**Background**

A university space club rehearses planetary missions on sand dunes. A carrier sets a small rover down and leaves, and from then on nobody may touch it. The club needs an untethered two-wheeled exploration rover that it can build and repair itself. It will build three a year.

**Goals**

- Get ready to drive without help, after being set down upright on loose sand within 5° of level.
- Carry 100 g of instruments on top of the body, at mid-width.
- Drive at 0.4 m/s on level loose sand, and climb and descend 15° slopes of it.
- Run for 1.3 hours on a charge at a mean draw of 9 W.
- Record position, attitude and forward pictures, and send them by radio.

**Constraints**

- The carrier's bay is 280 mm wide, 200 mm long and 170 mm high. Once out of it, the rover may be larger.
- Mass without the instruments: 1.6 kg at most.
- The body stays at least 10 mm clear of the ground.
- Anything other than the wheels that bears on the ground takes 10 N upward. A jammed wheel may load its drive and mounting with 1.15 N m about the axle.
- Fine dry sand; air from 5 to 35 °C.
- It charges with the body closed, from the club's 18 V, 1 A adapters with a 5.5 x 2.1 mm plug.
- One switch, reached from outside, cuts all power.
- The maker is a student workshop with machine tools, welding, sheet-metal and composite work, woodworking, 3D printers, laser cutting and an electronics bench. Outside firms cast, mould, cut gears, plate and make circuit boards, and catalogue suppliers deliver within days.

## Design

**What the sand asks of two wheels**

At the mass limit with instruments the rover weighs 1.7 kg, or 16.7 N. I take the rolling resistance of loose sand as 0.25 of the load. On a 15° slope the wheels must then push 16.7 x (0.259 + 0.241) = 8.4 N. With wheels of 75 mm radius that is 0.31 N m each, or 0.63 N m together. The same torque tries to spin the body backward.

**1. A tail takes the motors' reaction**

- *Hanging body, no tail.* Its centre of mass would have to swing out 0.63 / 16.7 = 38 mm from the axle. Wheels and motors lie on the axle, so everything else would have to hang lower still, and the camera would swing with it. Rejected.
- *Fixed tail.* With 75 mm of wheel ahead of the axle, the bay leaves 125 mm behind it. The tail would press into the sand with 0.63 / 0.125 = 5.0 N, which the wheels lose as grip.
- *Folding tail.* Its skid touches 191 mm behind the axle and presses with 3.3 N. I choose this one.

**2. The tail folds downward, and the drives lift it to open**

Ground load pushes a tail upward, so an upward fold would need a latch at each hinge. Folding down, the link ends butt together and ground load closes them.

The price is room. The root pin stands 31.5 mm above the floor and the tail reaches 132 mm from it, so it cannot open under an upright rover. The body, however, hangs between its own drives. Run gently in reverse against wheels that the sand holds, they turn it 80° nose down. The pin rises to 150 mm, which leaves 18 mm under the tail. A nichrome coil (5 V / 5.2 ohm = 0.96 A) then melts the nylon line that ties the skid to two eyes on the belly. The tail opens in the air and the drives lower it.

**3. One wire springs three hinges**

A straight wire, bowed between the skid and an eye in the body, holds all three hinges on their stops.

- It passes about 10 mm above the root pin. Folded, its strain is about 0.6 / 10 = 6%. Steel would stay bent, so it is superelastic nitinol, 1.2 mm thick.
- Part-folded it gives about 200 MPa x 1.2³ / 6 = 58 N mm, against some 23 N mm from the tail's weight.
- The 3 mm pins lie in the links' underside, so the butt faces sit 4.4 mm above them. The 10 N load acts 107 mm from the root pin: 1.07 N m / 0.0044 m = 243 N on those faces.

**4. Each wheel drive is a metal cartridge**

- *Motor:* a 25 mm, 12 V gear motor with 99:1 gearing, rated 0.39 N m against the 0.31 needed. The bridges limit it to 0.69 N m, under the gearhead's 0.78. Two lie back to back on the axle line.
- *Bearings:* a wheel on the gearhead's own shaft would overhang its face by 27.5 mm. Two 6801 bearings, 9.5 mm apart, put the wheel's mid-plane 5.5 mm beyond the outer one, which then carries 8.4 x 15 / 9.5 = 13 N. A side push of 4 N at the rim adds 4 x 75 / 9.5 = 32 N. The gearhead is left with little but torque.
- *Hub:* 7075 aluminium, locked to the shaft's flat by a set screw.
- *Heat:* the 6061 housing has a 70 mm foot in the air inside the wheel. I estimate 65 °C there at rated torque in 25 °C air, so 75 °C on the hottest day. The collars that carry the cartridges are therefore ASA; the other printed pieces are PETG.

**5. Wheels and collars keep sand moving outward**

The wheels measure 150 mm over eight ribs, 5 mm high. Each rib spans 50° of a 45° pitch, so the wheel always rolls on a rib. The wheel overlaps the 125 mm collar by 5 mm with 2 to 2.5 mm of gap, and its bore widens toward the gap by 7°, so sand runs out as it turns. A felt ring guards the bearings.

**6. The pan carries everything, and the lid only covers**

The body splits 15 mm below the axle. Collars, tail, battery and tray all fasten to the pan, so the lid comes off without disturbing an axle. Lips stand behind its long edges and felt closes its ends.

Each collar has one pilot in a round seat and one, 97 mm away, in a slot; the other two have room. A jam loads the outer pair with 1.15 / 0.097 = 12 N. Aluminium sleeves take the screws' clamping force, so no plastic creeps in the grip.

**7. The weight sits behind the axle**

The tail bears one way only. When braking, just the weight keeps the nose up. The battery therefore stands on edge at the rear of the pan, and I estimate the centre of mass 9 mm behind the axle.

**8. Supply and wiring**

- An 11.1 V, 1,300 mAh pack holds 14.4 Wh; the run needs 9 x 1.3 = 11.7 Wh.
- The charge socket is in the lid's front wall and the rocker switch on top. The rocker has three positions: run, off and charge. The pack is on its common contact, so off parts it from the charger too. A five-way plug takes the rocker's three leads and the socket's two.
- The satellite receiver and inertial module sit in the top case, away from the motors. The camera looks through a window in front.
- The radio is a 2.4 GHz module on the controller board, with its aerial at the board's rear edge. The plastic lid lets it through.
- The instruments screw to an aluminium plate at mid-width, 54 x 51 mm and 4 mm thick, with nine tapped M3 holes. Four screws clamp it through the top case's cover and columns to the lid. The receiver sits to the left of it, not under it.
- No cable crosses a moving joint. The lid's leads have loops, so it can be lifted before it is unplugged.

**Making three a year**

- *Filament printing* for shell, wheels, tray and tail: no tooling. The lid prints on end, so its facets stand upright. Tail root and skid print on their sides, so the layers run lengthwise; pin bores are drilled.
- *Turning* for hubs, housings, plates and bearing sleeves. Both bearings share one bore, cut in one chucking.
- *Sawn tube*, faced to length, for the collar sleeves.
- *Sawn sheet*, drilled and tapped, for the instrument plate.
- *Laser cutting* for felt, foam and acrylic.
- *Etching and soldering* for the two FR4 circuit boards.
- *Bought:* motors, bearings, pins, wires, connectors, sensor and radio modules and heat-set inserts.

**Assembly and service**

1. Set the inserts. Pin and screw on the tail, then thread its wire.
2. Fit the burn terminal, the tray with its camera, and the power board.
3. Screw on the collars, then slide each finished cartridge in from outside.
4. Add the controller board and battery, plug in, lower the lid and screw it on from below.
5. Screw on the wheels and snap in the discs that hide their screws.

Before each run the tail is folded and tied anew. The spring wire is a wear part, so the rover is stored with its tail open.

**Check against the brief**

- *Gets ready unaided:* to be tested. Sand that rises 5° toward the tail takes 5 of the 18 mm under it, and sinking wheels take more; how deep they may sink is to be worked out. Firm ground will not hold the wheels, so there the line must burn first and the body swing up quickly, with the rover rolling back. A rover that lands on its back is not provided for.
- *100 g on top:* met. The torque allows for the weight. On the top case's 1 mm acrylic cover, which has nothing to screw them to, the instruments would fall off when the body turns 80°. On their plate they then pull with 1 N, which is little for its four M3 screws. Their own screws may reach 4 mm into the plate before they touch the cover. The satellite antenna's centre is 22 mm from the plate's edge, so an instrument 30 mm tall at that edge still hides the sky on its side up to 58°. Reception is to be tested with the instruments on.
- *0.4 m/s:* to be tested. Without slip I work out 0.48 m/s at 11.1 V and 0.43 at 10 V, and loose sand will take some of that. At 10 V only 7% is left for slip, and such sand easily takes more, so I expect a miss on a low pack. Larger wheels must make it up: at 85 mm radius I work out 0.47 m/s.
- *15° of sand:* the torque is met going up on these wheels, but is to be worked out again for larger ones: at the bay's limit of 85 mm radius they need 0.36 N m each of the rated 0.39. Grip is not shown: less the skid's 3.3 N, and 0.8 more from the weight behind the axle, the wheels carry 12.0 N and must push 8.4, or 0.70 of it, about all that the friction of loose dry sand gives. Taller ribs or larger wheels are to be worked out, then tested. Going down relies on the sand's drag and is to be tested too. On hard ground the nose lifts the tail beyond about 7° (9 / 73), or 6° with the instruments on (8.7 / 77).
- *1.3 hours:* met with a healthy pack in mild air, on 81% of its charge. At 5 °C it gives less, so that is to be tested.
- *Position, attitude, pictures, radio:* all fitted, with a memory card to record the first three. The radio sends at 20 dBm from 0.1 m up. Over 100 m of open sand, to an aerial 1.5 m up, I work out a loss of 80 + 16.5 = 97 dB. That leaves -77 dBm, where -90 is enough. While it sends, it draws 0.24 A x 5 V = 1.2 W, which counts toward the 9 W. Its range behind dunes, and with the pack and motors so near the aerial, is to be tested.
- *Bay:* met, at 254 mm wide, 150 high and at most 177 long. The instrument plate is 140 mm up, so the instruments may stand 30 mm tall. To be checked again with larger wheels, as the plate rises with the axle.
- *1.6 kg:* my sum of the pieces is 1.41 kg, with instrument plate and radio. Within the limit, with 0.19 left for stronger gearheads and larger wheels; to be summed again with them and weighed.
- *10 mm clear:* met when driving on firm ground, with 12.5 under the collars. Missed before that: the folded tail touches the ground when the rover is set down level, and while the body turns to free it, the burn wire's terminal passes 7.8 mm above the ground, and the folded skid closer still. In loose sand the collars miss it too, once the wheels sink more than 2.5 mm, half a rib's height. Larger wheels (the bay has 20 mm of height left), a flatter terminal and a tail folded closer to the belly must cure this; sinkage and motor torque set the sizes.
- *10 N on the skid:* about 17 MPa estimated in the root's eyes; to be tested. As long as the folded tail touches the ground, it must take 10 N too, on the root hinge's fold stop; that sum is still to be done.
- *1.15 N m jam:* missed at the gearhead, good for 0.78. The current limit protects it from its own motor, not from an outside blow. A gearhead good for 1.15 at the same speed must replace it; room for its length and mass is to be worked out.
- *Sand and heat:* to be tested, above all the PETG wheel seats on the warm hubs. PETG softens from about 70 °C, and I estimate 75 at the foot, so the wheels must become ASA as well, unless the hubs prove cooler.
- *Charging:* socket and charger suit the adapter, and the rocker must stand at charge; to be tested.
- *One switch:* met. At off it cuts the pack from drives, logic and charger together. With a plain on-off rocker the charger would join ahead of it and draw a trickle, and the pack would have to be unplugged for long storage.
- *Three a year:* met, with no moulds or dies.

**Next**

1. Settle the jam, the ground clearance, and the wheels' speed and grip, which move other pieces.
2. Release the rover for building only with all of these in the model; the one that follows has none of them yet.

design.py (build123d, millimetres) builds the pieces and their assembly, and ends with product, the parts list, where each made piece names the folder of its shop programs. Its other words: bodies: what moves as one, the first standing still; joins: how the copies of a body hold; joints: a tree, each at 0 in the pose drawn; after: joints that move first; flexible: thin and springy; stops: copies that meet at the end of a range; rolls: how it runs on the floor; rocks: how it rocks; springs: their two ends; cables: drawn only; order: each copy with the way it comes from, and how far; show: about six seconds of the product at work; along: threaded on before the wire is fixed; bends: pressed aside as the other moves; in_place: wound, tied or threaded where it sits; yearly: how many are made in a year; spec: the ratings, loads, sizes and flows of such a product; drives: what moves each axis; tools: tool points with their payload. Part 1 of 2:

FILE: design.py
"""Two-wheeled sand rover: a printed body between two drum wheels, and a sprung folding tail.

Body pieces are drawn about the middle of the axle: x along it, y forward, z up.
Pieces of a wheel drive are drawn along their own z, which counts outward from the rover's middle; their +x points down.
Tail pieces are drawn about their hinge pin and run toward -y.
"""
import math

from build123d import *


# ---- Fasteners
M3, M3_CLEAR, M3_SINK = 3, 3.4, 6.8
WASHER_D, WASHER_BORE, WASHER_T = 7, 3.2, 0.5  # ISO 7089
WIDE_WASHER_D, WIDE_WASHER_T = 9, 0.8  # ISO 7093
INSERT_D, INSERT_L, INSERT_HOLE, BOSS_D = 4, 5, 6.5, 8  # heat-set insert M3
LEAD_IN = 0.4
DRILL_POINT = 0.3  # length of a drill's point, in diameters
GAP = 0.2  # on each side, between printed faces that fit or pass each other

# ---- Wheels
WHEEL_R, DRUM_R, BORE_R = 75, 70, 65
WHEEL_IN, WHEEL_OUT = 90, 127
WEB_OUT = 118
WEB_T = 2.4
BORE_TAPER = 7  # the inboard bore widens toward its mouth, so that the turning wheel pours its sand out
RIBS, RIB_PHASE, RIB_L = 8, 7, 63.5
RIB_NOSE, RIB_NOSE_FOCUS = 35.5, 1.8  # parabola of a rib's leading face
RIB_HOLLOW, RIB_HOLLOW_FOCUS = 26.5, 1.25  # parabola of its trailing face
WHEEL_BOSS_R, WHEEL_BOSS_OUT, DISC_SEAT_R = 24, 120, 19
WHEEL_SEAT_IN, WHEEL_SEAT_OUT = 113, 117
SHROUD_IN, SHROUD_R = 104, 21.4
DISC_FLOOR, DISC_RIM = 1.2, 1.6
PRY_ANGLE, PRY_W = 30, 4  # notch for a pick in the disc's edge
LEG_ANGLES, LEG_W, LEG_T, BARB, BARB_L = range(0, 360, 60), 5, 1.2, 0.5, 2.4
BARB_SLOPE = 0.7  # run of the holding face for its rise: 55 degrees

# ---- Wheel drive; the gearhead's face is that of the 25D class: two M3, 17 apart, boss 7, D-shaft 4
# Motor, plate and housing are one metal cartridge: two bearings carry the wheel, and the housing's foot sheds the motor's heat.
MOTOR_FACE = 81
GEARHEAD_D, GEARHEAD_L, CAN_D, CAN_L, ENCODER_D, ENCODER_L = 25, 23, 24.4, 31, 24, 12
MOTOR_BOSS_D, MOTOR_BOSS_L, MOTOR_HOLES, MOTOR_ANGLES, MOTOR_THREAD = 7, 2.5, 17, (90, 270), 6
SHAFT_D, SHAFT_L, SHAFT_FLAT, FLAT_L = 4, 12.5, 1.5, 9
# A set screw on the flat locks the hub's reamed bore to the shaft. It is reached through the housing's barrel and the plate's slot.
SET_SCREW_AT, SET_SCREW_L, FLAT_ANGLE, RELIEF_D = 87.5, 4, 90, 5
BEARING_ID, BEARING_OD, BEARING_W = 12, 21, 5  # ISO 15 size 6801
# Shoulder, sleeve and circlip locate the inner rings; lip and spigot shut the outer rings in, with float.
BEARING_IN, BEARING_PITCH, END_FLOAT, SLEEVE_D, SLEEVE_PLAY = 91, 9.5, 0.1, 14.5, 0.1
JOURNAL_D = BEARING_ID + 0.01  # k6
GROOVE_D, GROOVE_W, CIRCLIP_T = 11.5, 1.1, 1  # DIN 471 for a shaft of 12
CIRCLIP_BACK, CIRCLIP_LUG = 1.8, 3.3  # DIN 471
HUB_IN, STUB_D = 84.5, 11.8  # the bearings slide over the stub that holds the set screw
SHOULDER_D, LAND_D = 14, 15.2  # the shoulder passes the felt's bore, and a cone spreads the felt onto the land
FLANGE_D, FLANGE_IN, FLANGE_PCD, FLANGE_ANGLES = 32, 109, 25, (45, 135, 225, 315)  # the wheel screws circle outside the housing's nose
HUB_PILOT_D, HUB_PILOT_L = 10, 2.5
HOUSING_D, NOSE_D = 26, 21
LIP_D, LIP_T, LIP_RELIEF, LIP_BORE = 18.5, 1.2, 0.3, 16  # the lip touches the outer ring only, and backs the felt close to the land
FOOT_D, FOOT_T, FOOT_PCD, FOOT_ANGLES = 70, 2, 60, (60, 180, 300)
BARREL_D, MOUNT_T, MOUNT_PCD, MOUNT_ANGLES = 38, 3, 32, (0, 120, 240)
SPIGOT_D = BEARING_OD - 0.2  # play, so that the motor finds the hub's axis before the plate is screwed tight
SPIGOT_SLOT = 9.2  # passes the motor screws' heads and the set screw
FELT_D, FELT_T, FELT_BITE = 19, 1.5, 0.8
MOTOR_BACK = MOTOR_FACE - GEARHEAD_L - CAN_L - ENCODER_L
HOUSING_IN, SPIGOT_END, RELIEF_IN = MOTOR_FACE + MOUNT_T, BEARING_IN - END_FLOAT, MOTOR_FACE + SHAFT_L + 1
BEARINGS = [BEARING_IN + BEARING_PITCH, BEARING_IN]  # outboard, inboard
BEARING_OUT, SLEEVE_L = BEARINGS[0] + BEARING_W, BEARING_PITCH - BEARING_W
FELT_IN = BEARING_OUT + LIP_T
HOUSING_OUT = FELT_IN + FELT_T

# ---- Shell
TOP, SEAM, BOTTOM, FRONT = 50, -15, -51, 55
RIDGE, CORNER, WAIST, SEAM_REAR, BILGE = (-35, TOP), (-67, 40), (-69, 10), (-62, SEAM), (-53, -36)
FRONT_FACETS = [(-26, BOTTOM), (26, BOTTOM), (FRONT, -24), (FRONT, 24), (25, TOP)]
SECTION = [RIDGE, CORNER, WAIST, SEAM_REAR, BILGE, *FRONT_FACETS]
SHELL_END, PLATE_END, STEP_END, COLLAR_END = 71, 76, 79, 95
COLLAR_R, STEP_R, STEP_ROUND, CONE_L, BLEND_R = 62.5, 60, 2, 4, 8
LID_WALL, PAN_WALL, COLLAR_WALL = 2, 2.4, 2
OPENING_R, OPENING_L, FUNNEL_SLOPE = 44, 1.5, 0.72  # the collar's funnel prints without support
BULKHEAD_PAD_D, BULKHEAD_PAD_T = 46, 4
SEAM_LINE = 0.5
COLLAR_SCREWS = [(-51, -22), (-24, -43), (22, -43), (46, -22)]
POST_D, PILOT_D, PILOT_L, COLLAR_SCREW_L, COLLAR_HOLE = 9, 8, 2, 35, 9.5
# A collar's rear pilot locates it in a round seat, and the front one clocks it in a slot that points at that seat; the two lower ones have room.
PILOT_SEAT, PILOT_CLEAR = PILOT_D + 2 * GAP, 9  # the lower holes and the slot's length are ISO 273 medium
# Each collar screw clamps its washer and a metal sleeve onto the insert, so no plastic lies in its grip; the washer only nips the collar.
COLLAR_SLEEVE_D, COLLAR_SLEEVE_BORE, COLLAR_NIP = 5, 3.2, 0.05
COLLAR_SLEEVE_L = COLLAR_END - SHELL_END + PILOT_L - COLLAR_NIP
FRAME_IN, FRAME_FRONT, BENCH_FRONT, BENCH_NOSE_W = 58, 29, -18, 16
PAN_LIPS, PAN_LIP_T, PAN_LIP_H, PAN_LIP_END = [-58.8, 51.9], 1.6, 3, 67.8  # a labyrinth against sand behind the lid's long edges
LID_END, LID_RIM, LID_RIM_T = SHELL_END - 0.3, 4.8, 1.2
SEAL_INSET, SEAL_W, SEAL_T, SEAL_GROOVE = 1, 3, 2, 1.3  # felt round each end of the lid, squeezed by a fifth
LID_SCREW_X, LID_SCREW_SEAT = 63, -39.5
LID_SCREW_YS, LUG_W = (-44, 35), 9
WINDOW_D, WINDOW_HOLE_D, CAMERA_Z = 16, 11, 5
JACK_AT, JACK_THREAD, JACK_BORE, JACK_L, JACK_FLANGE_D, JACK_FLANGE_T = (42, FRONT, 8), 8, 5.7, 13, 10, 2  # charge socket for a DC plug 5.5 x 2.1

# ---- Tail release, measured up the pan's front facet and out from it
# A nylon line ties the stowed skid to two eyes. Between them it runs through a nichrome coil, which melts it.
TIE_AT, TIE_H, TIE_X, TIE_D, TIE_HOLE_D, TIE_W, LINE_D = 16.5, 4.5, 11, 7, 2.5, 4, 0.4
BURN_WIRE_D, COIL_D, LEG_GRIP = 0.2, 2, 6
TERMINAL, TERMINAL_PITCH, TERMINAL_AT, TERMINAL_FENCE, TERMINAL_PIN_L = (15, 7.5, 10), 10, 29, 2.5, 3.5
LEAD_HOLE_D = 2.6  # passes a soldered lead, and is covered by the terminal

# ---- Battery: on edge in a well of the pan's bench, as far behind the axle as the shell allows
BATTERY, BATTERY_Y, BATTERY_PLAY, WELL_Z, PAD_T = (72, 22, 34), -44, 1, -24, 2
STRAP_W, STRAP_T, STRAP_BAR = 10, 1.2, 4
BATTERY_Z, STRAP_BAR_X = WELL_Z + PAD_T, BATTERY[0] / 2 + STRAP_T + STRAP_BAR / 2

# ---- Tray and what it carries
TRAY_Z, TRAY_T, TRAY_X, TRAY_REAR, TRAY_FRONT = -37, 3, 56, BENCH_FRONT + 0.5, 39
TRAY_SCREWS = [(s * x, y) for s in (-1, 1) for x, y in ((34, -11), (50, 28))]
ARCH_X, ARCH_T, ARCH_WAY = 48, 9, 28  # the arches carry the controller, and stand clear of the motors
MAST_W, MAST_FOOT, MAST_KNEE, MAST_T, MAST_TOP = 30, 64, -5, 4, 15
CAMERA_HOLES, CAMERA_STAND = 22, 2
BOARD_T, BOARD_HOLE_D, BOARD_STAND = 1.6, 3.2, 4
POWER_X, POWER_REAR, POWER_FRONT = 40, -10, 33.5
POWER_HOLES = [(-36, 29), (36, 20), (-24, -3)]
POWER_POSTS = [(0, 2), (24, -3), (0, 22)]
CONTROL_Y, CONTROL_Z = -17, 21
CONTROL_X, CONTROL_REAR, CONTROL_FRONT, CONTROL_HOLE_Y = 53, -13, 21, 8
CONTROL_HOLES = [(x, y) for x in (-ARCH_X, ARCH_X) for y in (-CONTROL_HOLE_Y, CONTROL_HOLE_Y)]
POWER_SOCKETS = {"battery": (-24, 27.5), "link": (0, 27.5), "switch": (26, 28.3), "left": (-7.6, 7), "right": (7.6, 7),
                 "release": (-6, 13.4), "thermistor": (6, 13.2)}
CONTROL_SOCKETS = {"sensors": (-26, 16.5), "link": (0, 16.5), "camera": (22, 16.5)}  # no two alike
RADIO_AT = (-6, 0)  # its aerial lies at the controller's rear edge
# length, depth and height of the socket, and height over its plug: JST PH (pitch 2), JST XH (pitch 2.5), JST VH (pitch 3.96), XT30
CONNECTORS = {**{f"PH{ways}": (2 * ways + 1.9, 4.5, 6, 8) for ways in (2, 4, 6, 8, 12)},
              "XH2": (7.4, 5.8, 7, 9.8), "VH5": (19.8, 8.5, 9.4, 16.5), "XT30": (10.2, 5.2, 10.7, 18)}
POWER_PINS = {"battery": (2, 5, 0, 1.8), "switch": (5, 3.96, 0.55, 1.7)}  # ways, pitch, offset and hole of XT30 and JST VH
DECK = TRAY_Z + TRAY_T
POWER_Z = DECK + BOARD_STAND
POWER_OUTLINE = [(-POWER_X, POWER_REAR), (POWER_X, POWER_REAR), (POWER_X, POWER_FRONT), (-POWER_X, POWER_FRONT)]
CONTROL_OUTLINE = [(-CONTROL_X, CONTROL_REAR), (CONTROL_X, CONTROL_REAR), (CONTROL_X, CONTROL_FRONT), (-CONTROL_X, CONTROL_FRONT)]
CAMERA_Y = TRAY_FRONT + CAMERA_STAND

# ---- Top case and switch
CASE_LEFT, CASE_STEP, CASE_RIGHT = -65, -32, 29
CASE_REAR, CASE_FRONT, TAB_REAR, TAB_FRONT = -48, 22, -36, 20
CASE_H, SEAT_T, COVER_T, CASE_RIM = 9.5, 1, 1, 1
CASE_WALL, CASE_FLOOR = 2.4, 1.5
SEAT_REAR, SEAT_RIGHT, SEAT_INSET = -45, 27, 1.5
CASE_SCREWS = [(-22, 15), (-22, -10), (22, 15), (22, -26)]  # through instrument plate, cover and case into the lid
INSTRUMENT_X, INSTRUMENT_Y, INSTRUMENT_T, INSTRUMENT_PITCH = (-27, 27), (-31, 20), 4, 15
GROMMET_AT, GROMMET_BORE, GROMMET_NECK, GROMMET_D, GROMMET_LIP = (-20, -26), 9, 12, 15, 1.2  # passes the sensors' ribbons before their plug goes on
GNSS_AT, GNSS_SIZE, GNSS_PEGS = (-49.5, -8), (25, 50), (19, 44)  # beside the instrument plate, for a view of the sky
IMU_AT, IMU_SIZE, IMU_PEGS = (0, 2), (20, 26), (15, 21)
PEG_D = 2.2
SWITCH_AT, SWITCH_Z, SWITCH_BODY = (42, 0.5), 57.5, (19, 12.7, 11)
CASE_Z = TOP + SEAT_T

# ---- Tail
ROOT_PIN, TAIL_SLOPE, LINK_PITCH = (-85, -40.8), 13.5, 50
TAIL_W, LINK_T, LINK_BEVEL = 30, 5, 2
BUTT = 2.4  # from a pin to the seam in the upper face
KNUCKLE_R, HAUNCH = 3.6, 5.5  # the pins lie in the links' underside, for a long lever to the butt faces
ROOT_FOLD, MIDDLE_FOLD, SKID_FOLD, TOOTH_R, TOOTH_ANGLE = 140, 70, 45, 4.8, 35
STOWED = (ROOT_FOLD, 28, 35)  # the links lie along the belly, and the skid is tied to its eyes inside the wheels' circle
RELEASE_PITCH = 80  # the drives turn the body nose down about the axle, so that the tail opens clear of the ground
TONGUE_W, SIDE_PLAY, HINGE_WINDOW_W = 19, 0.4, 8
PIN_D, PIN_L = 3, 35
PIN_SEAT, PIN_FREE = 3.05, 3.1
ROOT_W, ROOT_CREASE, ROOT_STEP, ROOT_KINK, ROOT_PAD_L, ROOT_PAD_T = 32, 17.5, 1, 7.5, 13.4, 7
ROOT_SCREW_BACK, ROOT_SCREWS, ROOT_RAMP = 5.5, 16, 2
TAIL_LUG_W, TAIL_LUG_T, KEEL_T, LINK_RIB_T, LINK_RIB_RAMP = 24, 8, 4, 2.4, (6, 14)
GUIDE_W, GUIDE_L, GUIDE_FOOT, GUIDE_R, GUIDE_H, GUIDE_AT = 9, 5, 1.4, 2.7, 5, 7.5
GUIDE_SINK, ROOT_GUIDE_DROP = 1.5, 0.4
GUIDE_THROAT, GUIDE_MOUTH = 2.2, 3.6  # the wire tilts freely on the throat, and sand falls through
HEEL_AT, HEEL_R, HEEL_T, SKID_RISE, SKID_L, SKID_T = 5.5, 15, 8, 33, 18, 4
SKID_HOLE_D, SKID_HOLES, SKID_HOLE_AT = 2, 12, 8
# The straight wire is bowed between its seat in the skid and its eye in the pan, and so holds all three hinges on their stops.
WIRE_D, ANCHOR_AT, ANCHOR_H, ANCHOR_L, EYE_AT = 1.2, 4, 1.5, 7.5, (32, 4.3)
ANCHOR_TILT, ANCHOR_DEPTH, ANCHOR_BORE = 6.5, 6, 1.3
EYE_TILT, EYE_D, EYE_L, WIRE_RUN_ON = 11.5, 2, 3, 33
TUNNEL_D, TUNNEL_L, DRAIN_D, DRAIN_Y = 3.6, 35, 3, -48  # the wire's end slides in a drained tunnel, shut off from the bay
SOCKET = KNUCKLE_R + GAP

# ---- Frames
TAIL = Location((0, *ROOT_PIN), (TAIL_SLOPE, 0, 0))
PINS = [TAIL * Pos(0, -k * LINK_PITCH, 0) for k in range(3)]
ROOT_PAD = Location((0, ROOT_CREASE, LINK_T + ROOT_STEP), (-ROOT_KINK, 0, 0))
ROOT_HOLES = [ROOT_PAD * Pos(x * ROOT_SCREWS / 2, ROOT_SCREW_BACK, 0) for x in (-1, 1)]
GUIDES = [Pos(0, GUIDE_AT, LINK_T - ROOT_GUIDE_DROP), *[Pos(0, -GUIDE_AT - k * LINK_PITCH, LINK_T) for k in range(2)]]  # about the root's pin
ANCHOR = Location((0, -ANCHOR_AT, LINK_T + ANCHOR_H), (ANCHOR_TILT - 90, 0, 0))  # about the skid's pin; z runs forward along the wire
EYE = Location((0, *EYE_AT), (90 - EYE_TILT, 0, 0))  # about the root's pin; z runs back along the wire
FACET_FOOT, FACET_HEAD = [Vector(0, *corner) for corner in FRONT_FACETS[1:3]]
FACET = Plane(FACET_FOOT, x_dir=(-1, 0, 0), z_dir=(FACET_HEAD - FACET_FOOT).cross(Vector(1, 0, 0))).location  # y runs up the facet, z out of it
COIL, TERMINAL_SEAT = FACET * Pos(0, TIE_AT, TIE_H), FACET * Pos(0, TERMINAL_AT, 0)
TERMINAL_POLES = [Pos(s * TERMINAL_PITCH / 2, 0, 0) for s in (-1, 1)]
SET_SCREW = Rot(0, 0, FLAT_ANGLE) * Location((0, 0, SET_SCREW_AT), (0, 90, 0))  # on a drive's axis; z runs out through the flat
HEEL = (PINS[2] * Pos(0, -HEEL_AT, LINK_T + HEEL_R)).position
# The body leans back until the skid's heel bears on the floor.
LEAN = math.degrees(math.asin((WHEEL_R - HEEL_R - HEEL_T) / HEEL.length) - math.atan2(-HEEL.Z, -HEEL.Y))
BODY = Location((0, 0, WHEEL_R), (LEAN, 0, 0))
SIDES = [Rot(0, 0, 180) * Rot(0, 90, 0), Rot(0, 90, 0)]  # left, right
FLIP = Rot(180, 0, 0)
UP = (Align.CENTER, Align.CENTER, Align.MIN)
DOWN = (Align.CENTER, Align.CENTER, Align.MAX)


def ring_of(diameter, angles, z):
    return [Pos(diameter / 2 * math.cos(math.radians(a)), diameter / 2 * math.sin(math.radians(a)), z) for a in angles]


def turned(points, mode=Mode.ADD):
    """Revolves an outline of (radius, z) about z."""
    with BuildSketch(Plane.XZ) as half:
        Polygon(*points, align=None)
    revolve(half.sketch, Axis.Z, mode=mode)


def bore(places, diameter, depth, lead_in=0):
    """Holes down each place's z, with a chamfered mouth."""
    with Locations(*places):
        Cylinder(diameter / 2, depth, align=DOWN, mode=Mode.SUBTRACT)
        if lead_in:
            Cone(diameter / 2, diameter / 2 + lead_in, lead_in, align=DOWN, mode=Mode.SUBTRACT)


def countersink(places, depth):
    """Holes for ISO 10642 M3."""
    bore(places, M3_CLEAR, depth, (M3_SINK - M3_CLEAR) / 2)


def block(x, y, z, mode=Mode.ADD):
    """A box between two values on each axis."""
    with Locations((sum(x) / 2, sum(y) / 2, sum(z) / 2)):
        Box(abs(x[1] - x[0]), abs(y[1] - y[0]), abs(z[1] - z[0]), mode=mode)


def plain_ring(outside, inside, height):
    with BuildPart() as ring:
        Cylinder(outside / 2, height, align=UP)
        Cylinder(inside / 2, height, align=UP, mode=Mode.SUBTRACT)
    return ring.part


def shell_section(inset=0):
    with BuildSketch() as section:
        Polygon(*SECTION, align=None)
        if inset:
            offset(amount=-inset, kind=Kind.INTERSECTION)
    return section.sketch


def seal_outline():
    """Follows the lid's end from one seam to the other."""
    with BuildSketch() as outline:
        add(shell_section(SEAL_INSET))
        add(shell_section(SEAL_INSET + SEAL_W), mode=Mode.SUBTRACT)
        with Locations((0, SEAM)):
            Rectangle(2 * WHEEL_R, WHEEL_R, align=(Align.CENTER, Align.MIN), mode=Mode.INTERSECT)
    return outline.sketch


def case_outline(inset=0):
    with BuildSketch() as outline:
        Polygon((CASE_STEP, CASE_REAR), (CASE_RIGHT, CASE_REAR), (CASE_RIGHT, CASE_FRONT), (CASE_STEP, CASE_FRONT),
                (CASE_STEP, TAB_FRONT), (CASE_LEFT, TAB_FRONT), (CASE_LEFT, TAB_REAR), (CASE_STEP, TAB_REAR), align=None)
        if inset:
            offset(amount=-inset, kind=Kind.INTERSECTION)
    return outline.sketch


# ================================================================ wheels

def rib_outline():
    """A crescent between two parabolas, as wide as the drum."""
    half = (WHEEL_OUT - WHEEL_IN) / 2
    with BuildSketch() as crescent:
        for apex, focus, wide, mode in ((RIB_NOSE, RIB_NOSE_FOCUS, half + 1, Mode.ADD), (RIB_HOLLOW, RIB_HOLLOW_FOCUS, half, Mode.SUBTRACT)):
            back = apex - wide ** 2 / (4 * focus)
            with BuildLine():
                Bezier((back, -wide), (2 * apex - back, 0), (back, wide))
                Polyline((back, wide), (-2 * RIB_NOSE, wide), (-2 * RIB_NOSE, -wide), (back, -wide))
            make_face(mode=mode)
        with Locations((RIB_NOSE, 0)):
            Rectangle(2 * RIB_L, 2 * half, mode=Mode.INTERSECT)
    return crescent.sketch


def make_right_wheel():
    with BuildPart() as rib:
        with BuildSketch(Plane.YZ.shift_origin((0, 0, (WHEEL_IN + WHEEL_OUT) / 2))):
            add(rib_outline())
        extrude(amount=WHEEL_R + 1)
        turned([(DRUM_R - 1, 0), (WHEEL_R, 0), (WHEEL_R, WHEEL_OUT + 1), (DRUM_R - 1, WHEEL_OUT + 1)], Mode.INTERSECT)
    web_in, pilot = WEB_OUT - WEB_T, HUB_PILOT_D / 2 + GAP
    throat = BORE_R - (web_in - WHEEL_IN) * math.tan(math.radians(BORE_TAPER))
    with BuildPart() as wheel:
        turned([(pilot + LEAD_IN, WHEEL_SEAT_IN), (DISC_SEAT_R, WHEEL_SEAT_IN), (DISC_SEAT_R, SHROUD_IN), (SHROUD_R, SHROUD_IN),
                (SHROUD_R, WHEEL_SEAT_IN - 2), (SHROUD_R + 6, web_in), (throat, web_in),
                (BORE_R, WHEEL_IN + LEAD_IN), (BORE_R + LEAD_IN, WHEEL_IN), (DRUM_R, WHEEL_IN), (DRUM_R, WHEEL_OUT),
                (BORE_R, WHEEL_OUT), (BORE_R, WEB_OUT), (WHEEL_BOSS_R, WEB_OUT), (WHEEL_BOSS_R, WHEEL_BOSS_OUT - LEAD_IN),
                (WHEEL_BOSS_R - LEAD_IN, WHEEL_BOSS_OUT), (DISC_SEAT_R + LEAD_IN, WHEEL_BOSS_OUT), (DISC_SEAT_R, WHEEL_BOSS_OUT - LEAD_IN),
                (DISC_SEAT_R, WHEEL_SEAT_OUT), (pilot, WHEEL_SEAT_OUT), (pilot, WHEEL_SEAT_IN + LEAD_IN)])
        with PolarLocations(0, RIBS, start_angle=RIB_PHASE):
            add(rib.part)
        countersink(ring_of(FLANGE_PCD, FLANGE_ANGLES, WHEEL_SEAT_OUT), WHEEL_SEAT_OUT - WHEEL_SEAT_IN)
        with BuildSketch(Plane.XY.offset(WHEEL_SEAT_IN)):  # slots for the disc's legs
            with Locations(*[Rot(0, 0, a) for a in LEG_ANGLES]):
                Rectangle(DISC_SEAT_R + 1, LEG_W + 4 * GAP, align=(Align.MIN, Align.CENTER))
            Circle(DISC_SEAT_R, mode=Mode.INTERSECT)
            Circle(DISC_SEAT_R - 2 * LEG_T, mode=Mode.SUBTRACT)
        extrude(amount=WHEEL_SEAT_OUT - WHEEL_SEAT_IN, mode=Mode.SUBTRACT)
    return wheel.part


def make_left_wheel():
    with BuildPart() as wheel:
        add(mirror(make_right_wheel(), Plane.XZ, mode=Mode.PRIVATE))
    return wheel.part


def make_centre_disc():
    """Hides the wheel screws; its barbs slope both ways, so that it prises out again."""
    r, crest = DISC_SEAT_R - GAP, SHROUD_IN - BARB * BARB_SLOPE
    with BuildPart() as disc:
        turned([(r - LEG_T, WHEEL_SEAT_OUT), (r - LEG_T, crest - BARB_L), (r - GAP, crest - BARB_L), (DISC_SEAT_R + BARB, crest - LEAD_IN),
                (DISC_SEAT_R + BARB, crest), (r, SHROUD_IN + GAP * BARB_SLOPE), (r, WHEEL_SEAT_OUT)])
        with BuildSketch():
            with Locations(*[Rot(0, 0, a) for a in LEG_ANGLES]):
                Rectangle(WHEEL_BOSS_R, LEG_W, align=(Align.MIN, Align.CENTER))
        extrude(amount=WHEEL_OUT, mode=Mode.INTERSECT)
        floor = WHEEL_SEAT_OUT + DISC_FLOOR
        turned([(0, WHEEL_SEAT_OUT), (r, WHEEL_SEAT_OUT), (r, WHEEL_BOSS_OUT), (r - DISC_RIM, WHEEL_BOSS_OUT), (r - 2 * DISC_RIM, floor), (0, floor)])
        with Locations(Rot(0, 0, PRY_ANGLE) * Pos(r, 0, WHEEL_SEAT_OUT)):
            Box(DISC_RIM, PRY_W, WHEEL_BOSS_OUT - WHEEL_SEAT_OUT, align=UP, mode=Mode.SUBTRACT)
            Box(3 * DISC_RIM, PRY_W, DISC_FLOOR / 2, align=UP, mode=Mode.SUBTRACT)
    return disc.part


# ================================================================ wheel drive

def make_hub():
    stub, journal, flange, pilot, end = STUB_D / 2, JOURNAL_D / 2, FLANGE_D / 2, HUB_PILOT_D / 2, WHEEL_SEAT_IN + HUB_PILOT_L
    groove = BEARING_IN - GROOVE_W
    with BuildPart() as hub:
        turned([(0, HUB_IN), (stub - LEAD_IN, HUB_IN), (stub, HUB_IN + LEAD_IN), (stub, groove - 2 * LEAD_IN), (journal, groove - LEAD_IN), (journal, groove),
                (GROOVE_D / 2, groove), (GROOVE_D / 2, BEARING_IN), (journal, BEARING_IN), (journal, BEARING_OUT),
                (SHOULDER_D / 2, BEARING_OUT), (LAND_D / 2, FELT_IN), (LAND_D / 2, FLANGE_IN), (flange - LEAD_IN, FLANGE_IN), (flange, FLANGE_IN + LEAD_IN),
                (flange, WHEEL_SEAT_IN - LEAD_IN), (flange - LEAD_IN, WHEEL_SEAT_IN), (pilot, WHEEL_SEAT_IN), (pilot, end - LEAD_IN),
                (pilot - LEAD_IN, end), (0, end)])
        bore([Pos(0, 0, HUB_IN) * FLIP], SHAFT_D, RELIEF_IN - HUB_IN, LEAD_IN)
        bore([Pos(0, 0, end)], RELIEF_D, end - RELIEF_IN)
        with Locations((0, 0, RELIEF_IN)):
            Cone(0, RELIEF_D / 2, DRILL_POINT * RELIEF_D, align=DOWN, mode=Mode.SUBTRACT)
        bore([SET_SCREW * Pos(0, 0, stub)], M3, stub)
        bore(ring_of(FLANGE_PCD, FLANGE_ANGLES, WHEEL_SEAT_IN), M3, WHEEL_SEAT_IN - FLANGE_IN)
    return hub.part


def make_bearing_housing():
    seat, foot, barrel, nose, relief = BEARING_OD / 2, COLLAR_END + FOOT_T, BARREL_D / 2, NOSE_D / 2, BEARING_OUT + LIP_RELIEF
    with BuildPart() as housing:
        turned([(seat + LEAD_IN, HOUSING_IN), (barrel - LEAD_IN, HOUSING_IN), (barrel, HOUSING_IN + LEAD_IN), (barrel, COLLAR_END),
                (FOOT_D / 2, COLLAR_END), (FOOT_D / 2, foot - LEAD_IN), (FOOT_D / 2 - LEAD_IN, foot), (HOUSING_D / 2, foot),
                (HOUSING_D / 2, FELT_IN - LEAD_IN), (HOUSING_D / 2 - LEAD_IN, FELT_IN), (nose, FELT_IN), (nose, HOUSING_OUT),
                (FELT_D / 2, HOUSING_OUT), (FELT_D / 2, FELT_IN), (LIP_BORE / 2, FELT_IN), (LIP_BORE / 2, relief), (LIP_D / 2, relief),
                (LIP_D / 2, BEARING_OUT), (seat, BEARING_OUT), (seat, HOUSING_IN + LEAD_IN)])
        bore(ring_of(FOOT_PCD, FOOT_ANGLES, foot), M3_CLEAR, FOOT_T)
        bore(ring_of(MOUNT_PCD, MOUNT_ANGLES, foot), M3, foot - HOUSING_IN)
        bore([SET_SCREW * Pos(0, 0, barrel)], M3_CLEAR, barrel)
    return housing.part


def make_motor_plate():
    """Holds the gearhead by its boss; its spigot shuts the outer rings in, clear of the circlip's lugs."""
    rim, spigot, boss = BARREL_D / 2, SPIGOT_D / 2, MOTOR_BOSS_D / 2
    with BuildPart() as plate:
        turned([(boss + LEAD_IN, MOTOR_FACE), (rim - LEAD_IN, MOTOR_FACE), (rim, MOTOR_FACE + LEAD_IN), (rim, HOUSING_IN), (spigot, HOUSING_IN),
                (spigot, SPIGOT_END - LEAD_IN), (spigot - LEAD_IN, SPIGOT_END), (LIP_D / 2, SPIGOT_END), (LIP_D / 2, HOUSING_IN),
                (boss, HOUSING_IN), (boss, MOTOR_FACE + LEAD_IN)])
        block((-SPIGOT_SLOT / 2, SPIGOT_SLOT / 2), (-rim, rim), (HOUSING_IN, SPIGOT_END), Mode.SUBTRACT)
        countersink(ring_of(MOTOR_HOLES, MOTOR_ANGLES, HOUSING_IN), MOUNT_T)
        bore(ring_of(MOUNT_PCD, MOUNT_ANGLES, HOUSING_IN), M3_CLEAR, MOUNT_T)
    return plate.part


def make_bearing_sleeve():
    """Spaces the two inner rings, and is the stop that the inboard one is pressed against."""
    return plain_ring(SLEEVE_D, BEARING_ID + SLEEVE_PLAY, SLEEVE_L)


def make_felt_ring():
    with BuildPart() as felt:
        with BuildSketch():
            Circle(FELT_D / 2)
            Circle((LAND_D - FELT_BITE) / 2, mode=Mode.SUBTRACT)
        extrude(amount=FELT_T)
    return felt.part


# ================================================================ shell

def make_right_collar():
    inner, funnel = COLLAR_R - COLLAR_WALL, SHELL_END + OPENING_L
    pad_in = COLLAR_END - INSERT_HOLE - 1
    with BuildPart() as collar:
        with BuildSketch():  # end plate, blended into the collar where the body stands beyond it
            with Locations((SHELL_END, 0)):
                Rectangle(PLATE_END - SHELL_END, 2 * COLLAR_R, align=(Align.MIN, Align.MIN))
                Rectangle(PLATE_END + BLEND_R - SHELL_END, COLLAR_R + BLEND_R - GAP, align=(Align.MIN, Align.MIN))
            with Locations((PLATE_END + BLEND_R, COLLAR_R + BLEND_R - GAP)):
                Circle(BLEND_R, mode=Mode.SUBTRACT)
        revolve(axis=Axis.X)
        with BuildSketch(Plane.YZ.offset(SHELL_END)):
            add(shell_section())
        extrude(amount=COLLAR_END - SHELL_END, mode=Mode.INTERSECT)
        with BuildSketch() as drum:
            Polygon((SHELL_END, 0), (COLLAR_END, 0), (COLLAR_END, COLLAR_R - 1), (COLLAR_END - 1, COLLAR_R), (STEP_END, COLLAR_R),
                    (STEP_END, STEP_R), (SHELL_END + CONE_L, STEP_R), (SHELL_END, TOP - 1), align=None)
            fillet(drum.vertices().sort_by_distance((STEP_END, COLLAR_R, 0))[0], STEP_ROUND)
        revolve(axis=Axis.X)
        with BuildSketch():
            Polygon((SHELL_END, 0), (COLLAR_END - COLLAR_WALL, 0), (COLLAR_END - COLLAR_WALL, inner), (funnel + (inner - OPENING_R) * FUNNEL_SLOPE, inner),
                    (funnel, OPENING_R), (SHELL_END, OPENING_R), align=None)
        revolve(axis=Axis.X, mode=Mode.SUBTRACT)
        with BuildSketch(Plane.YZ.offset(SHELL_END)):  # groove for the lid's seal
            add(seal_outline())
        extrude(amount=SEAL_GROOVE, mode=Mode.SUBTRACT)
        with BuildSketch(Plane.YZ.offset(SHELL_END)):  # the pan's seam runs on across the end plate
            with Locations(SEAM_REAR):
                Rectangle(1.5 * SEAM_LINE, SEAM_LINE)
        extrude(amount=PLATE_END + BLEND_R - SHELL_END, mode=Mode.SUBTRACT)
        with BuildSketch(Plane.YZ.offset(SHELL_END)):  # screw posts
            with Locations(*COLLAR_SCREWS):
                Circle(POST_D / 2)
        extrude(amount=COLLAR_END - SHELL_END)
        with Locations(*[Pos(SHELL_END, y, z) * SIDES[0] for y, z in COLLAR_SCREWS]):
            Cylinder(PILOT_D / 2, PILOT_L - GAP - LEAD_IN, align=UP)
            with Locations((0, 0, PILOT_L - GAP - LEAD_IN)):
                Cone(PILOT_D / 2, PILOT_D / 2 - LEAD_IN, LEAD_IN, align=UP)
        with Locations(SIDES[1] * Pos(0, 0, COLLAR_END)):
            Cylinder(BULKHEAD_PAD_D / 2, BULKHEAD_PAD_T, align=DOWN)
        with Locations(*[SIDES[1] * p for p in ring_of(FOOT_PCD, FOOT_ANGLES, pad_in)]):
            Cylinder(BOSS_D / 2, COLLAR_END - pad_in, align=UP)
        bore([Pos(COLLAR_END, y, z) * SIDES[1] for y, z in COLLAR_SCREWS], COLLAR_SLEEVE_D + 2 * GAP, COLLAR_END - SHELL_END + PILOT_L)
        bore([SIDES[1] * p for p in ring_of(FOOT_PCD, FOOT_ANGLES, COLLAR_END)], INSERT_D, INSERT_HOLE)
        bore([SIDES[1] * Pos(0, 0, COLLAR_END)], BARREL_D + 2 * GAP, BULKHEAD_PAD_T, LEAD_IN)
    return collar.part


def make_left_collar():
    with BuildPart() as collar:
        add(mirror(make_right_collar(), Plane.YZ, mode=Mode.PRIVATE))
    return collar.part


def make_collar_sleeve():
    """Faced to suit its post."""
    return plain_ring(COLLAR_SLEEVE_D, COLLAR_SLEEVE_BORE, COLLAR_SLEEVE_L)


def make_lid_seal():
    with BuildPart() as seal:
        extrude(seal_outline(), SEAL_T)
    return seal.part


JACK = Location(JACK_AT, (-90, 0, 0))
LID_SCREWS = [(x, y) for x in (-LID_SCREW_X, LID_SCREW_X) for y in LID_SCREW_YS]
COLLAR_INSERTS = [Pos(x * (SHELL_END - PILOT_L), y, z) * side for x, side in zip((-1, 1), SIDES) for y, z in COLLAR_SCREWS]
TAIL_INSERTS = [TAIL * p * Pos(0, 0, -ROOT_PAD_T) for p in ROOT_HOLES]

def make_belly_pan():
    with BuildPart() as room:
        with BuildSketch(Plane.YZ):
            add(shell_section(PAN_WALL))
        extrude(amount=FRAME_IN, both=True)
        block((-SHELL_END, SHELL_END), (BENCH_FRONT, FRAME_FRONT), (TRAY_Z, 0))
        with Locations(*[(x, y, TRAY_Z) for x, y in TRAY_SCREWS]):
            Cylinder(BOSS_D / 2 + 0.5, TRAY_Z - BOTTOM, align=DOWN, mode=Mode.SUBTRACT)
        # The bench seats the battery, houses the wire's tunnel, and leads the tail's moment to the end frames.
        block((-FRAME_IN, FRAME_IN), (WAIST[0], BATTERY_Y + BATTERY[1] / 2 + BATTERY_PLAY + PAN_WALL), (BOTTOM, SEAM), Mode.SUBTRACT)
        block((-BENCH_NOSE_W / 2, BENCH_NOSE_W / 2), (BATTERY_Y, BENCH_FRONT), (BOTTOM, SEAM), Mode.SUBTRACT)
        with Locations((0, BATTERY_Y, WELL_Z)):
            Box(BATTERY[0] + 2 * BATTERY_PLAY, BATTERY[1] + 2 * BATTERY_PLAY, SEAM - WELL_Z, align=UP)
        with Locations(*[(s * STRAP_BAR_X, BATTERY_Y, SEAM) for s in (-1, 1)]):  # a bar for the strap at each end of the well
            Box(2.5 * STRAP_BAR, STRAP_W + 2 * BATTERY_PLAY, SEAM - WELL_Z, align=DOWN)
            Box(STRAP_BAR, STRAP_W + 2 * BATTERY_PLAY, STRAP_BAR, align=DOWN, mode=Mode.SUBTRACT)
    with BuildPart() as pan:
        with BuildSketch(Plane.YZ):
            add(shell_section())
        extrude(amount=SHELL_END, both=True)
        split(bisect_by=Plane.XY.offset(SEAM), keep=Keep.BOTTOM)
        with Locations(TAIL * ROOT_PAD * Pos(0, 0, -ROOT_PAD_T)):  # lug under the tail's root plate
            Box(TAIL_LUG_W, 3 * ROOT_PAD_L, TAIL_LUG_T, align=(Align.CENTER, Align.MIN, Align.MAX))
        add(room.part, mode=Mode.SUBTRACT)
        for y, foot in zip(PAN_LIPS, (SEAM, SEAM - 9)):
            block((-PAN_LIP_END, PAN_LIP_END), (y - PAN_LIP_T / 2, y + PAN_LIP_T / 2), (foot, SEAM + PAN_LIP_H))
        with BuildSketch(*[Plane(COIL * Location((s * TIE_X, 0, 0), (0, 90, 0))) for s in (-1, 1)]):  # tie eyes
            Circle(TIE_D / 2)
            Rectangle(TIE_H, TIE_D, align=(Align.MIN, Align.CENTER))
            Circle(TIE_HOLE_D / 2, mode=Mode.SUBTRACT)
        extrude(amount=TIE_W / 2, both=True)
        with BuildSketch(Plane(TERMINAL_SEAT)):  # fence round the burn wire's terminal
            Rectangle(TERMINAL[0] + 2 * PAN_LIP_T + 2 * GAP, TERMINAL[1] + 2 * PAN_LIP_T + 2 * GAP)
            Rectangle(TERMINAL[0] + 2 * GAP, TERMINAL[1] + 2 * GAP, mode=Mode.SUBTRACT)
        extrude(amount=TERMINAL_FENCE)
        bore([TERMINAL_SEAT * pole for pole in TERMINAL_POLES], LEAD_HOLE_D, PAN_WALL)
        bore([TAIL * EYE * Pos(0, 0, EYE_L)], EYE_D, 2 * EYE_L)
        bore([TAIL * EYE * Pos(0, 0, -EYE_L)], TUNNEL_D, TUNNEL_L - EYE_L)
        bore([Pos(0, DRAIN_Y, (TAIL * EYE).position.Z)], DRAIN_D, -BOTTOM)
        mouths = [p * Pos(0, 0, PILOT_L) for p in COLLAR_INSERTS]
        for rear, *lower, front in (mouths[:len(COLLAR_SCREWS)], mouths[len(COLLAR_SCREWS):]):  # sockets for each collar's pilots
            bore([rear], PILOT_SEAT, PILOT_L, LEAD_IN)
            bore(lower, PILOT_CLEAR, PILOT_L, LEAD_IN)
            for depth, flare in ((PILOT_L, 0), (LEAD_IN, 45)):  # the slot and its lead-in
                with BuildSketch(Plane(front).offset(-depth)):
                    SlotOverall(PILOT_CLEAR, PILOT_SEAT, rotation=90)
                extrude(amount=depth, taper=-flare, mode=Mode.SUBTRACT)
        bore(COLLAR_INSERTS, INSERT_D, COLLAR_HOLE)
        bore(TAIL_INSERTS + [Pos(x, y, TRAY_Z) for x, y in TRAY_SCREWS], INSERT_D, INSERT_HOLE)
        bore([Pos(x, y, SEAM) for x, y in LID_SCREWS], M3_CLEAR, SEAM - BOTTOM)
        bore([Pos(x, y, LID_SCREW_SEAT) for x, y in LID_SCREWS], 6.5, LID_SCREW_SEAT - BOTTOM)
    return pan.part


def make_lid():
    pad_z, rim_in = TOP - INSERT_L - 0.5, LID_END - LID_RIM_T
    with BuildPart() as room:  # narrows at each end to a rim, which slides onto the felt by a lead-in
        stations = [(rim_in - LID_RIM + LID_WALL, LID_WALL), (rim_in, LID_RIM), (LID_END - LEAD_IN, LID_RIM), (LID_END, LID_RIM - LEAD_IN)]
        for x, inset in [(-x, inset) for x, inset in reversed(stations)] + stations:
            with BuildSketch(Plane.YZ.offset(x)):
                add(shell_section(inset))
        loft(ruled=True)
    with BuildPart() as skin:
        with BuildSketch(Plane.YZ):
            add(shell_section())
        extrude(amount=LID_END, both=True)
        add(room.part, mode=Mode.SUBTRACT)
    with BuildPart() as lid:
        with BuildSketch(Plane.XY.offset(SEAM)):  # screw lugs, with gussets that print without support
            for x, y in LID_SCREWS:
                sx, wall = math.copysign(1, x), WAIST[0] if y < 0 else FRONT + 1
                tip = y - math.copysign(LUG_W / 2, y)
                Polygon((x + sx * LUG_W / 2, wall), (x + sx * LUG_W / 2, tip), (x - sx * LUG_W / 2, tip),
                        (x - sx * (LUG_W / 2 + abs(wall - tip)), wall), align=None)
        extrude(amount=LUG_W, dir=(0, 0, 1))
        with BuildSketch(Plane.YZ):
            add(shell_section(LID_WALL / 2))
        extrude(amount=LID_END, both=True, mode=Mode.INTERSECT)
        add(skin.part)
        split(bisect_by=Plane.XY.offset(SEAM), keep=Keep.TOP)
        with Locations(*[Location((s * LID_END, 0, SEAM), (0, 45, 0)) for s in (-1, 1)]):  # lead-in at the walls' feet
            Box(2 * LEAD_IN, 2 * WHEEL_R, 2 * LEAD_IN, mode=Mode.SUBTRACT)
        rise = TOP - LID_WALL - pad_z
        with Locations(*[(x, y, pad_z) for x, y in CASE_SCREWS]):
            Cone(BOSS_D / 2, BOSS_D / 2 + rise, rise, align=UP)
        with BuildSketch(Plane.XY.offset(pad_z)):
            with Locations(SWITCH_AT):
                Rectangle(SWITCH_BODY[1] + 2, SWITCH_BODY[0] + 2)
        extrude(amount=rise, taper=-45)
        with Locations((*SWITCH_AT, SWITCH_Z - SWITCH_BODY[2])):
            Box(SWITCH_BODY[1] + 2 * GAP, SWITCH_BODY[0] + 2 * GAP, SWITCH_BODY[2], align=UP, mode=Mode.SUBTRACT)
            Box(8, 16, SWITCH_BODY[2], mode=Mode.SUBTRACT)
        for y in PAN_LIPS:
            with Locations((0, y, SEAM)):
                Box(2 * PAN_LIP_END + 3 * GAP, PAN_LIP_T + 3 * GAP, PAN_LIP_H + GAP, align=UP, mode=Mode.SUBTRACT)
        bore([Pos(x, y, SEAM) * FLIP for x, y in LID_SCREWS], INSERT_D, INSERT_HOLE + 0.5)
        bore([Pos(x, y, TOP) for x, y in CASE_SCREWS], INSERT_D, TOP - pad_z)
        bore([Pos(*GROMMET_AT, TOP)], GROMMET_D + 2 * GAP, LID_WALL)
        bore([Location((0, FRONT, CAMERA_Z), (-90, 0, 0))], WINDOW_D + 2 * GAP, COVER_T)
        bore([Location((0, FRONT, CAMERA_Z), (-90, 0, 0))], WINDOW_HOLE_D, LID_WALL)
        bore([JACK], JACK_THREAD + 2 * GAP, LID_WALL)
    return lid.part


def make_camera_window():
    with BuildPart() as window:
        Cylinder(WINDOW_D / 2, COVER_T, align=UP)
    return window.part


# ================================================================ tray

CONTROL_SCREWS = [(x, CONTROL_Y + y) for x, y in CONTROL_HOLES]
CAMERA_SCREWS = [Location((x * CAMERA_HOLES / 2, CAMERA_Y, CAMERA_Z), (-90, 0, 0)) for x in (-1, 1)]


def make_tray():
    leg, rear, front, corbel = -TRAY_REAR, CONTROL_Y + CONTROL_REAR, CONTROL_Y + CONTROL_FRONT, CONTROL_Z - INSERT_HOLE
    with BuildPart() as tray:
        block((-TRAY_X, TRAY_X), (TRAY_REAR, TRAY_FRONT), (TRAY_Z, DECK))
        chamfer(tray.edges().filter_by(Axis.X).group_by(Axis.Z)[0].sort_by(Axis.Y)[-1], TRAY_T - 0.5)
        for x in (-ARCH_X, ARCH_X):
            with BuildSketch(Plane.YZ.offset(x)):
                Polygon((-leg, DECK), (leg, DECK), (leg, CONTROL_Z - leg + front), (front, CONTROL_Z), (rear, CONTROL_Z), (rear, corbel),
                        (-leg, corbel + rear + leg), align=None)
                RegularPolygon(ARCH_WAY / 2, 8, major_radius=False, rotation=22.5, mode=Mode.SUBTRACT)
            extrude(amount=ARCH_T / 2, both=True)
        with BuildSketch(Plane.XZ.offset(-TRAY_FRONT)):  # camera mast
            Polygon((-MAST_FOOT / 2, DECK), (MAST_FOOT / 2, DECK), (MAST_W / 2, MAST_KNEE), (MAST_W / 2, MAST_TOP),
                    (-MAST_W / 2, MAST_TOP), (-MAST_W / 2, MAST_KNEE), align=None)
        extrude(amount=MAST_T)
        with Locations(*CAMERA_SCREWS):
            Cone(2.5 + CAMERA_STAND * 0.75, 2.5, CAMERA_STAND, align=DOWN)
        with Locations(*[(x, y, DECK) for x, y in POWER_HOLES]):
            Cylinder(BOSS_D / 2 - 0.25, BOARD_STAND, align=UP)
        with Locations(*[(x, y, DECK) for x, y in POWER_POSTS]):
            Cylinder(2, BOARD_STAND, align=UP)
        bore([Pos(x, y, DECK) for x, y in TRAY_SCREWS], M3_CLEAR, TRAY_T)
        bore([Pos(x, y, POWER_Z) for x, y in POWER_HOLES], INSERT_D, POWER_Z - TRAY_Z)
        bore([Pos(x, y, CONTROL_Z) for x, y in CONTROL_SCREWS], INSERT_D, INSERT_HOLE)
        bore(CAMERA_SCREWS, 1.7, MAST_T + CAMERA_STAND)
    return tray.part


def make_battery_pad():
    with BuildPart() as pad:
        with BuildSketch():
            RectangleRounded(BATTERY[0] - 2, BATTERY[1] - 4, 2)
        extrude(amount=PAD_T)
    return pad.part


def bare_board(outline, holes, pin_holes=()):
    with BuildPart() as board:
        with BuildSketch():
            Polygon(*outline, align=None)
            with Locations(*holes):
                Circle(BOARD_HOLE_D / 2, mode=Mode.SUBTRACT)
            for (x, y), ways, pitch, shift, d in pin_holes:
                with Locations((x, y + shift)), GridLocations(pitch, 0, ways, 1):
                    Circle(d / 2, mode=Mode.SUBTRACT)
        extrude(amount=BOARD_T)
    return board.part


def make_power_board():
    pin_holes = [(POWER_SOCKETS[name], *pins) for name, pins in POWER_PINS.items()]
    return bare_board(POWER_OUTLINE, POWER_HOLES, pin_holes)


def make_controller_board():
    return bare_board(CONTROL_OUTLINE, CONTROL_HOLES)


# ================================================================ top case

def make_top_case():
    with BuildPart() as case:
        extrude(case_outline(), CASE_H)
        with BuildSketch(Plane.XY.offset(CASE_FLOOR)):
            add(case_outline(CASE_WALL))
        extrude(amount=CASE_H, mode=Mode.SUBTRACT)
        with BuildSketch(Plane.XY.offset(CASE_H - COVER_T)):
            add(case_outline(CASE_RIM))
        extrude(amount=COVER_T, mode=Mode.SUBTRACT)
        for centre, pegs in ((GNSS_AT, GNSS_PEGS), (IMU_AT, IMU_PEGS)):
            with Locations((*centre, CASE_FLOOR)), GridLocations(*pegs, 2, 2):
                Cylinder(PEG_D / 2, BOARD_T + 0.4, align=UP)
        with Locations(*[(x, y, CASE_FLOOR) for x, y in CASE_SCREWS]):  # columns under the cover, which take the screws' clamping force
            Cylinder(BOSS_D / 2, CASE_H - COVER_T - CASE_FLOOR, align=UP)
        bore([Pos(x, y, CASE_H - COVER_T) for x, y in CASE_SCREWS], M3_CLEAR, CASE_H - COVER_T)
        bore([Pos(*GROMMET_AT, CASE_FLOOR)], GROMMET_NECK, CASE_FLOOR)
    return case.part


def make_case_cover():
    with BuildPart() as cover:
        extrude(case_outline(CASE_RIM + GAP), COVER_T)
        bore([Pos(x, y, COVER_T) for x, y in CASE_SCREWS], M3_CLEAR, COVER_T)
    return cover.part


def make_instrument_plate():
    """Carries the instruments on tapped holes, at mid-width."""
    with BuildPart() as plate:
        block(INSTRUMENT_X, INSTRUMENT_Y, (0, INSTRUMENT_T))
        countersink([Pos(x, y, INSTRUMENT_T) for x, y in CASE_SCREWS], INSTRUMENT_T)
        with Locations((0, sum(INSTRUMENT_Y) / 2, 0)), GridLocations(INSTRUMENT_PITCH, INSTRUMENT_PITCH, 3, 3):
            Cylinder(M3 / 2, INSTRUMENT_T, align=UP, mode=Mode.SUBTRACT)
    return plate.part


def make_case_seat():
    """Beds the flat case on the lid's ridge."""
    with BuildPart() as seat:
        with BuildSketch(Plane.YZ):
            Polygon((CASE_FRONT, TOP), (CASE_FRONT, CASE_Z), (CORNER[0], CASE_Z), CORNER, RIDGE, align=None)
        extrude(amount=SHELL_END, both=True)
        with BuildSketch():
            add(case_outline(SEAT_INSET))
            with Locations((SEAT_RIGHT, SEAT_REAR)):
                Rectangle(2 * SHELL_END, 2 * SHELL_END, align=(Align.MAX, Align.MIN), mode=Mode.INTERSECT)
        extrude(amount=CASE_Z, mode=Mode.INTERSECT)
        bore([Pos(x, y, CASE_Z) for x, y in CASE_SCREWS], M3_CLEAR, SEAT_T)
        bore([Pos(*GROMMET_AT, CASE_Z)], GROMMET_D + 2 * GAP, SEAT_T)
    return seat.part


# ================================================================ tail

def knuckle(y, way, fold):
    """A link's end. Its top butts on the next link's lip when open; a tooth below meets that link's underside at the angle of fold."""
    below = lambda r, angle: (r * math.cos(math.radians(angle)), -r * math.sin(math.radians(angle)))
    if fold:
        under = [below(TOOTH_R, fold + TOOTH_ANGLE), below(TOOTH_R, fold)]
    else:
        under = [below(KNUCKLE_R, 180 - math.degrees(math.acos(KNUCKLE_R / HAUNCH)))]
    outline = [(-HAUNCH, 0), *under, (0, 0), (BUTT, 0), (BUTT, LINK_T), (-SOCKET, LINK_T), (-SOCKET, 0)]
    with BuildSketch(Plane.YZ) as end:
        with Locations((y, 0)):
            Circle(KNUCKLE_R)
        Polygon(*[(y + way * u, z) for u, z in outline][::way], align=None)
    return end.sketch


def add_lip(y, way):
    """Reaches over the next link's knuckles, to butt on them."""
    block((-TAIL_W / 2, TAIL_W / 2), (y - way * SOCKET, y - way * BUTT), (SOCKET, LINK_T))


def add_knuckles(y, way, inner, outer, pin_bore, fold):
    for s in (-1, 1):
        extrude(Pos(s * inner / 2, 0, 0) * knuckle(y, way, fold), (outer - inner) / 2, dir=(s, 0, 0))
    bore([Location((outer / 2, y, 0), (0, 90, 0))], pin_bore, outer)


def add_ears(fold=None):
    add_lip(0, 1)
    add_knuckles(0, 1, TONGUE_W + SIDE_PLAY, TAIL_W, PIN_SEAT, fold)


def add_tongue(y, fold):
    add_lip(y, -1)
    add_knuckles(y, -1, HINGE_WINDOW_W, TONGUE_W, PIN_FREE, fold)


def guide_pocket(y, depth=GUIDE_SINK):
    with Locations((0, y, LINK_T)):
        Box(GUIDE_W + 2 * GAP, GUIDE_L + 2 * GAP, depth, align=DOWN, mode=Mode.SUBTRACT)


def guide_section(height):
    """A foot, sunk partly below z = 0, and a round-topped lug."""
    with BuildSketch(Plane.XZ) as section:
        with Locations((0, -GUIDE_SINK)):
            Rectangle(GUIDE_W, GUIDE_SINK + GUIDE_FOOT, align=(Align.CENTER, Align.MIN))
        Polygon((-GUIDE_R - 1, 0), (GUIDE_R + 1, 0), (GUIDE_R, height), (-GUIDE_R, height), align=None)
        with Locations((0, height)):
            Circle(GUIDE_R)
    return section.sketch


def make_tail_root():
    on = lambda y, z: tuple((ROOT_PAD * Pos(0, y, z)).position)[1:]
    pad = [on(0, -ROOT_PAD_T), on(ROOT_PAD_L + ROOT_PAD_T * math.tan(math.radians(ROOT_KINK)), -ROOT_PAD_T), on(ROOT_PAD_L, 0), on(0, 0)]
    tooth = tuple(Vector(-TOOTH_R, 0).rotate(Axis.Z, ROOT_FOLD))[:2]
    with BuildPart() as root:
        with BuildSketch(Plane.YZ):
            Polygon((SOCKET, 0), *pad, (ROOT_CREASE - ROOT_RAMP, LINK_T), (SOCKET, LINK_T), align=None)
        extrude(amount=ROOT_W, both=True)
        with BuildSketch():
            Polygon((-TAIL_W / 2, SOCKET), (TAIL_W / 2, SOCKET), (ROOT_W / 2, ROOT_CREASE), (ROOT_W / 2, 2 * ROOT_CREASE),
                    (-ROOT_W / 2, 2 * ROOT_CREASE), (-ROOT_W / 2, ROOT_CREASE), align=None)
        extrude(amount=2 * LINK_T, both=True, mode=Mode.INTERSECT)
        with BuildSketch(Plane.YZ):  # keel, which stiffens the plate and stops on the lug's end
            Polygon(tooth, on(-GAP, -ROOT_PAD_T - KEEL_T), on(-GAP, -ROOT_PAD_T / 2), (SOCKET, GAP), align=None)
        extrude(amount=TONGUE_W / 2, both=True)
        add_tongue(0, ROOT_FOLD)
        guide_pocket(GUIDE_AT, GUIDE_SINK + ROOT_GUIDE_DROP)
        bore(ROOT_HOLES, M3_CLEAR, ROOT_PAD_T)
    return root.part


def make_tail_link():
    end = SOCKET - LINK_PITCH
    with BuildPart() as link:
        block((-TAIL_W / 2, TAIL_W / 2), (end, -2 * HAUNCH), (0, LINK_T))
        chamfer(link.edges().filter_by(Axis.Y).group_by(Axis.Z)[0], LINK_BEVEL)
        block((-TAIL_W / 2, TAIL_W / 2), (-2 * HAUNCH, -SOCKET), (0, LINK_T))
        with BuildSketch(Plane.YZ):  # rib under the link
            Polygon((end, 0), (end, -LINK_RIB_T), (-LINK_RIB_RAMP[1], -LINK_RIB_T), (-LINK_RIB_RAMP[0], 0), align=None)
        extrude(amount=TONGUE_W / 2, both=True)
        add_ears()
        add_tongue(-LINK_PITCH, MIDDLE_FOLD)
        guide_pocket(-GUIDE_AT)
    return link.part


SKID_FACE = Location((0, -HEEL_AT, LINK_T + HEEL_R), (-SKID_RISE, 0, 0)) * Pos(0, 0, -HEEL_R)


def make_skid():
    on = lambda y, z: tuple((SKID_FACE * Pos(0, y, z)).position)[1:]
    with BuildPart() as skid:
        with BuildSketch(Plane.YZ):
            with BuildLine():
                Polyline((-HEEL_AT, LINK_T), (-SOCKET, LINK_T), (-SOCKET, 0), (-HEEL_AT, LINK_T - HEEL_T))
                TangentArc((-HEEL_AT, LINK_T - HEEL_T), on(0, -HEEL_T), tangent=(-1, 0))
                Polyline(on(0, -HEEL_T), on(-SKID_L, -SKID_T), on(-SKID_L, 0), on(0, 0))
                TangentArc((-HEEL_AT, LINK_T), on(0, 0), tangent=(-1, 0))
            make_face()
        extrude(amount=TAIL_W / 2, both=True)
        fillet(skid.edges().filter_by(Axis.X).sort_by(Axis.Y)[:2], 1)
        add_ears(SKID_FOLD)
        extrude(Pos(0, -ANCHOR_AT, LINK_T) * guide_section(ANCHOR_H), ANCHOR_L, dir=(0, -1, 0))
        bore([ANCHOR * Pos(0, 0, GAP)], ANCHOR_BORE, ANCHOR_DEPTH + GAP)
        bore([SKID_FACE * Pos(s * SKID_HOLES / 2, -SKID_HOLE_AT, 0) for s in (-1, 1)], SKID_HOLE_D, HEEL_T)
    return skid.part


def make_wire_guide():
    half, mouth = GUIDE_L / 2, GUIDE_MOUTH / 2
    with BuildPart() as guide:
        extrude(guide_section(GUIDE_H), half, both=True)
        with BuildSketch(Plane.XY.offset(GUIDE_H)):
            with BuildLine():
                ThreePointArc((mouth, -half), (GUIDE_THROAT / 2, 0), (mouth, half))
                Polyline((mouth, half), (0, half), (0, -half), (mouth, -half))
            make_face()
        revolve(axis=Axis((0, 0, GUIDE_H), (0, 1, 0)), mode=Mode.SUBTRACT)
    return guide.part
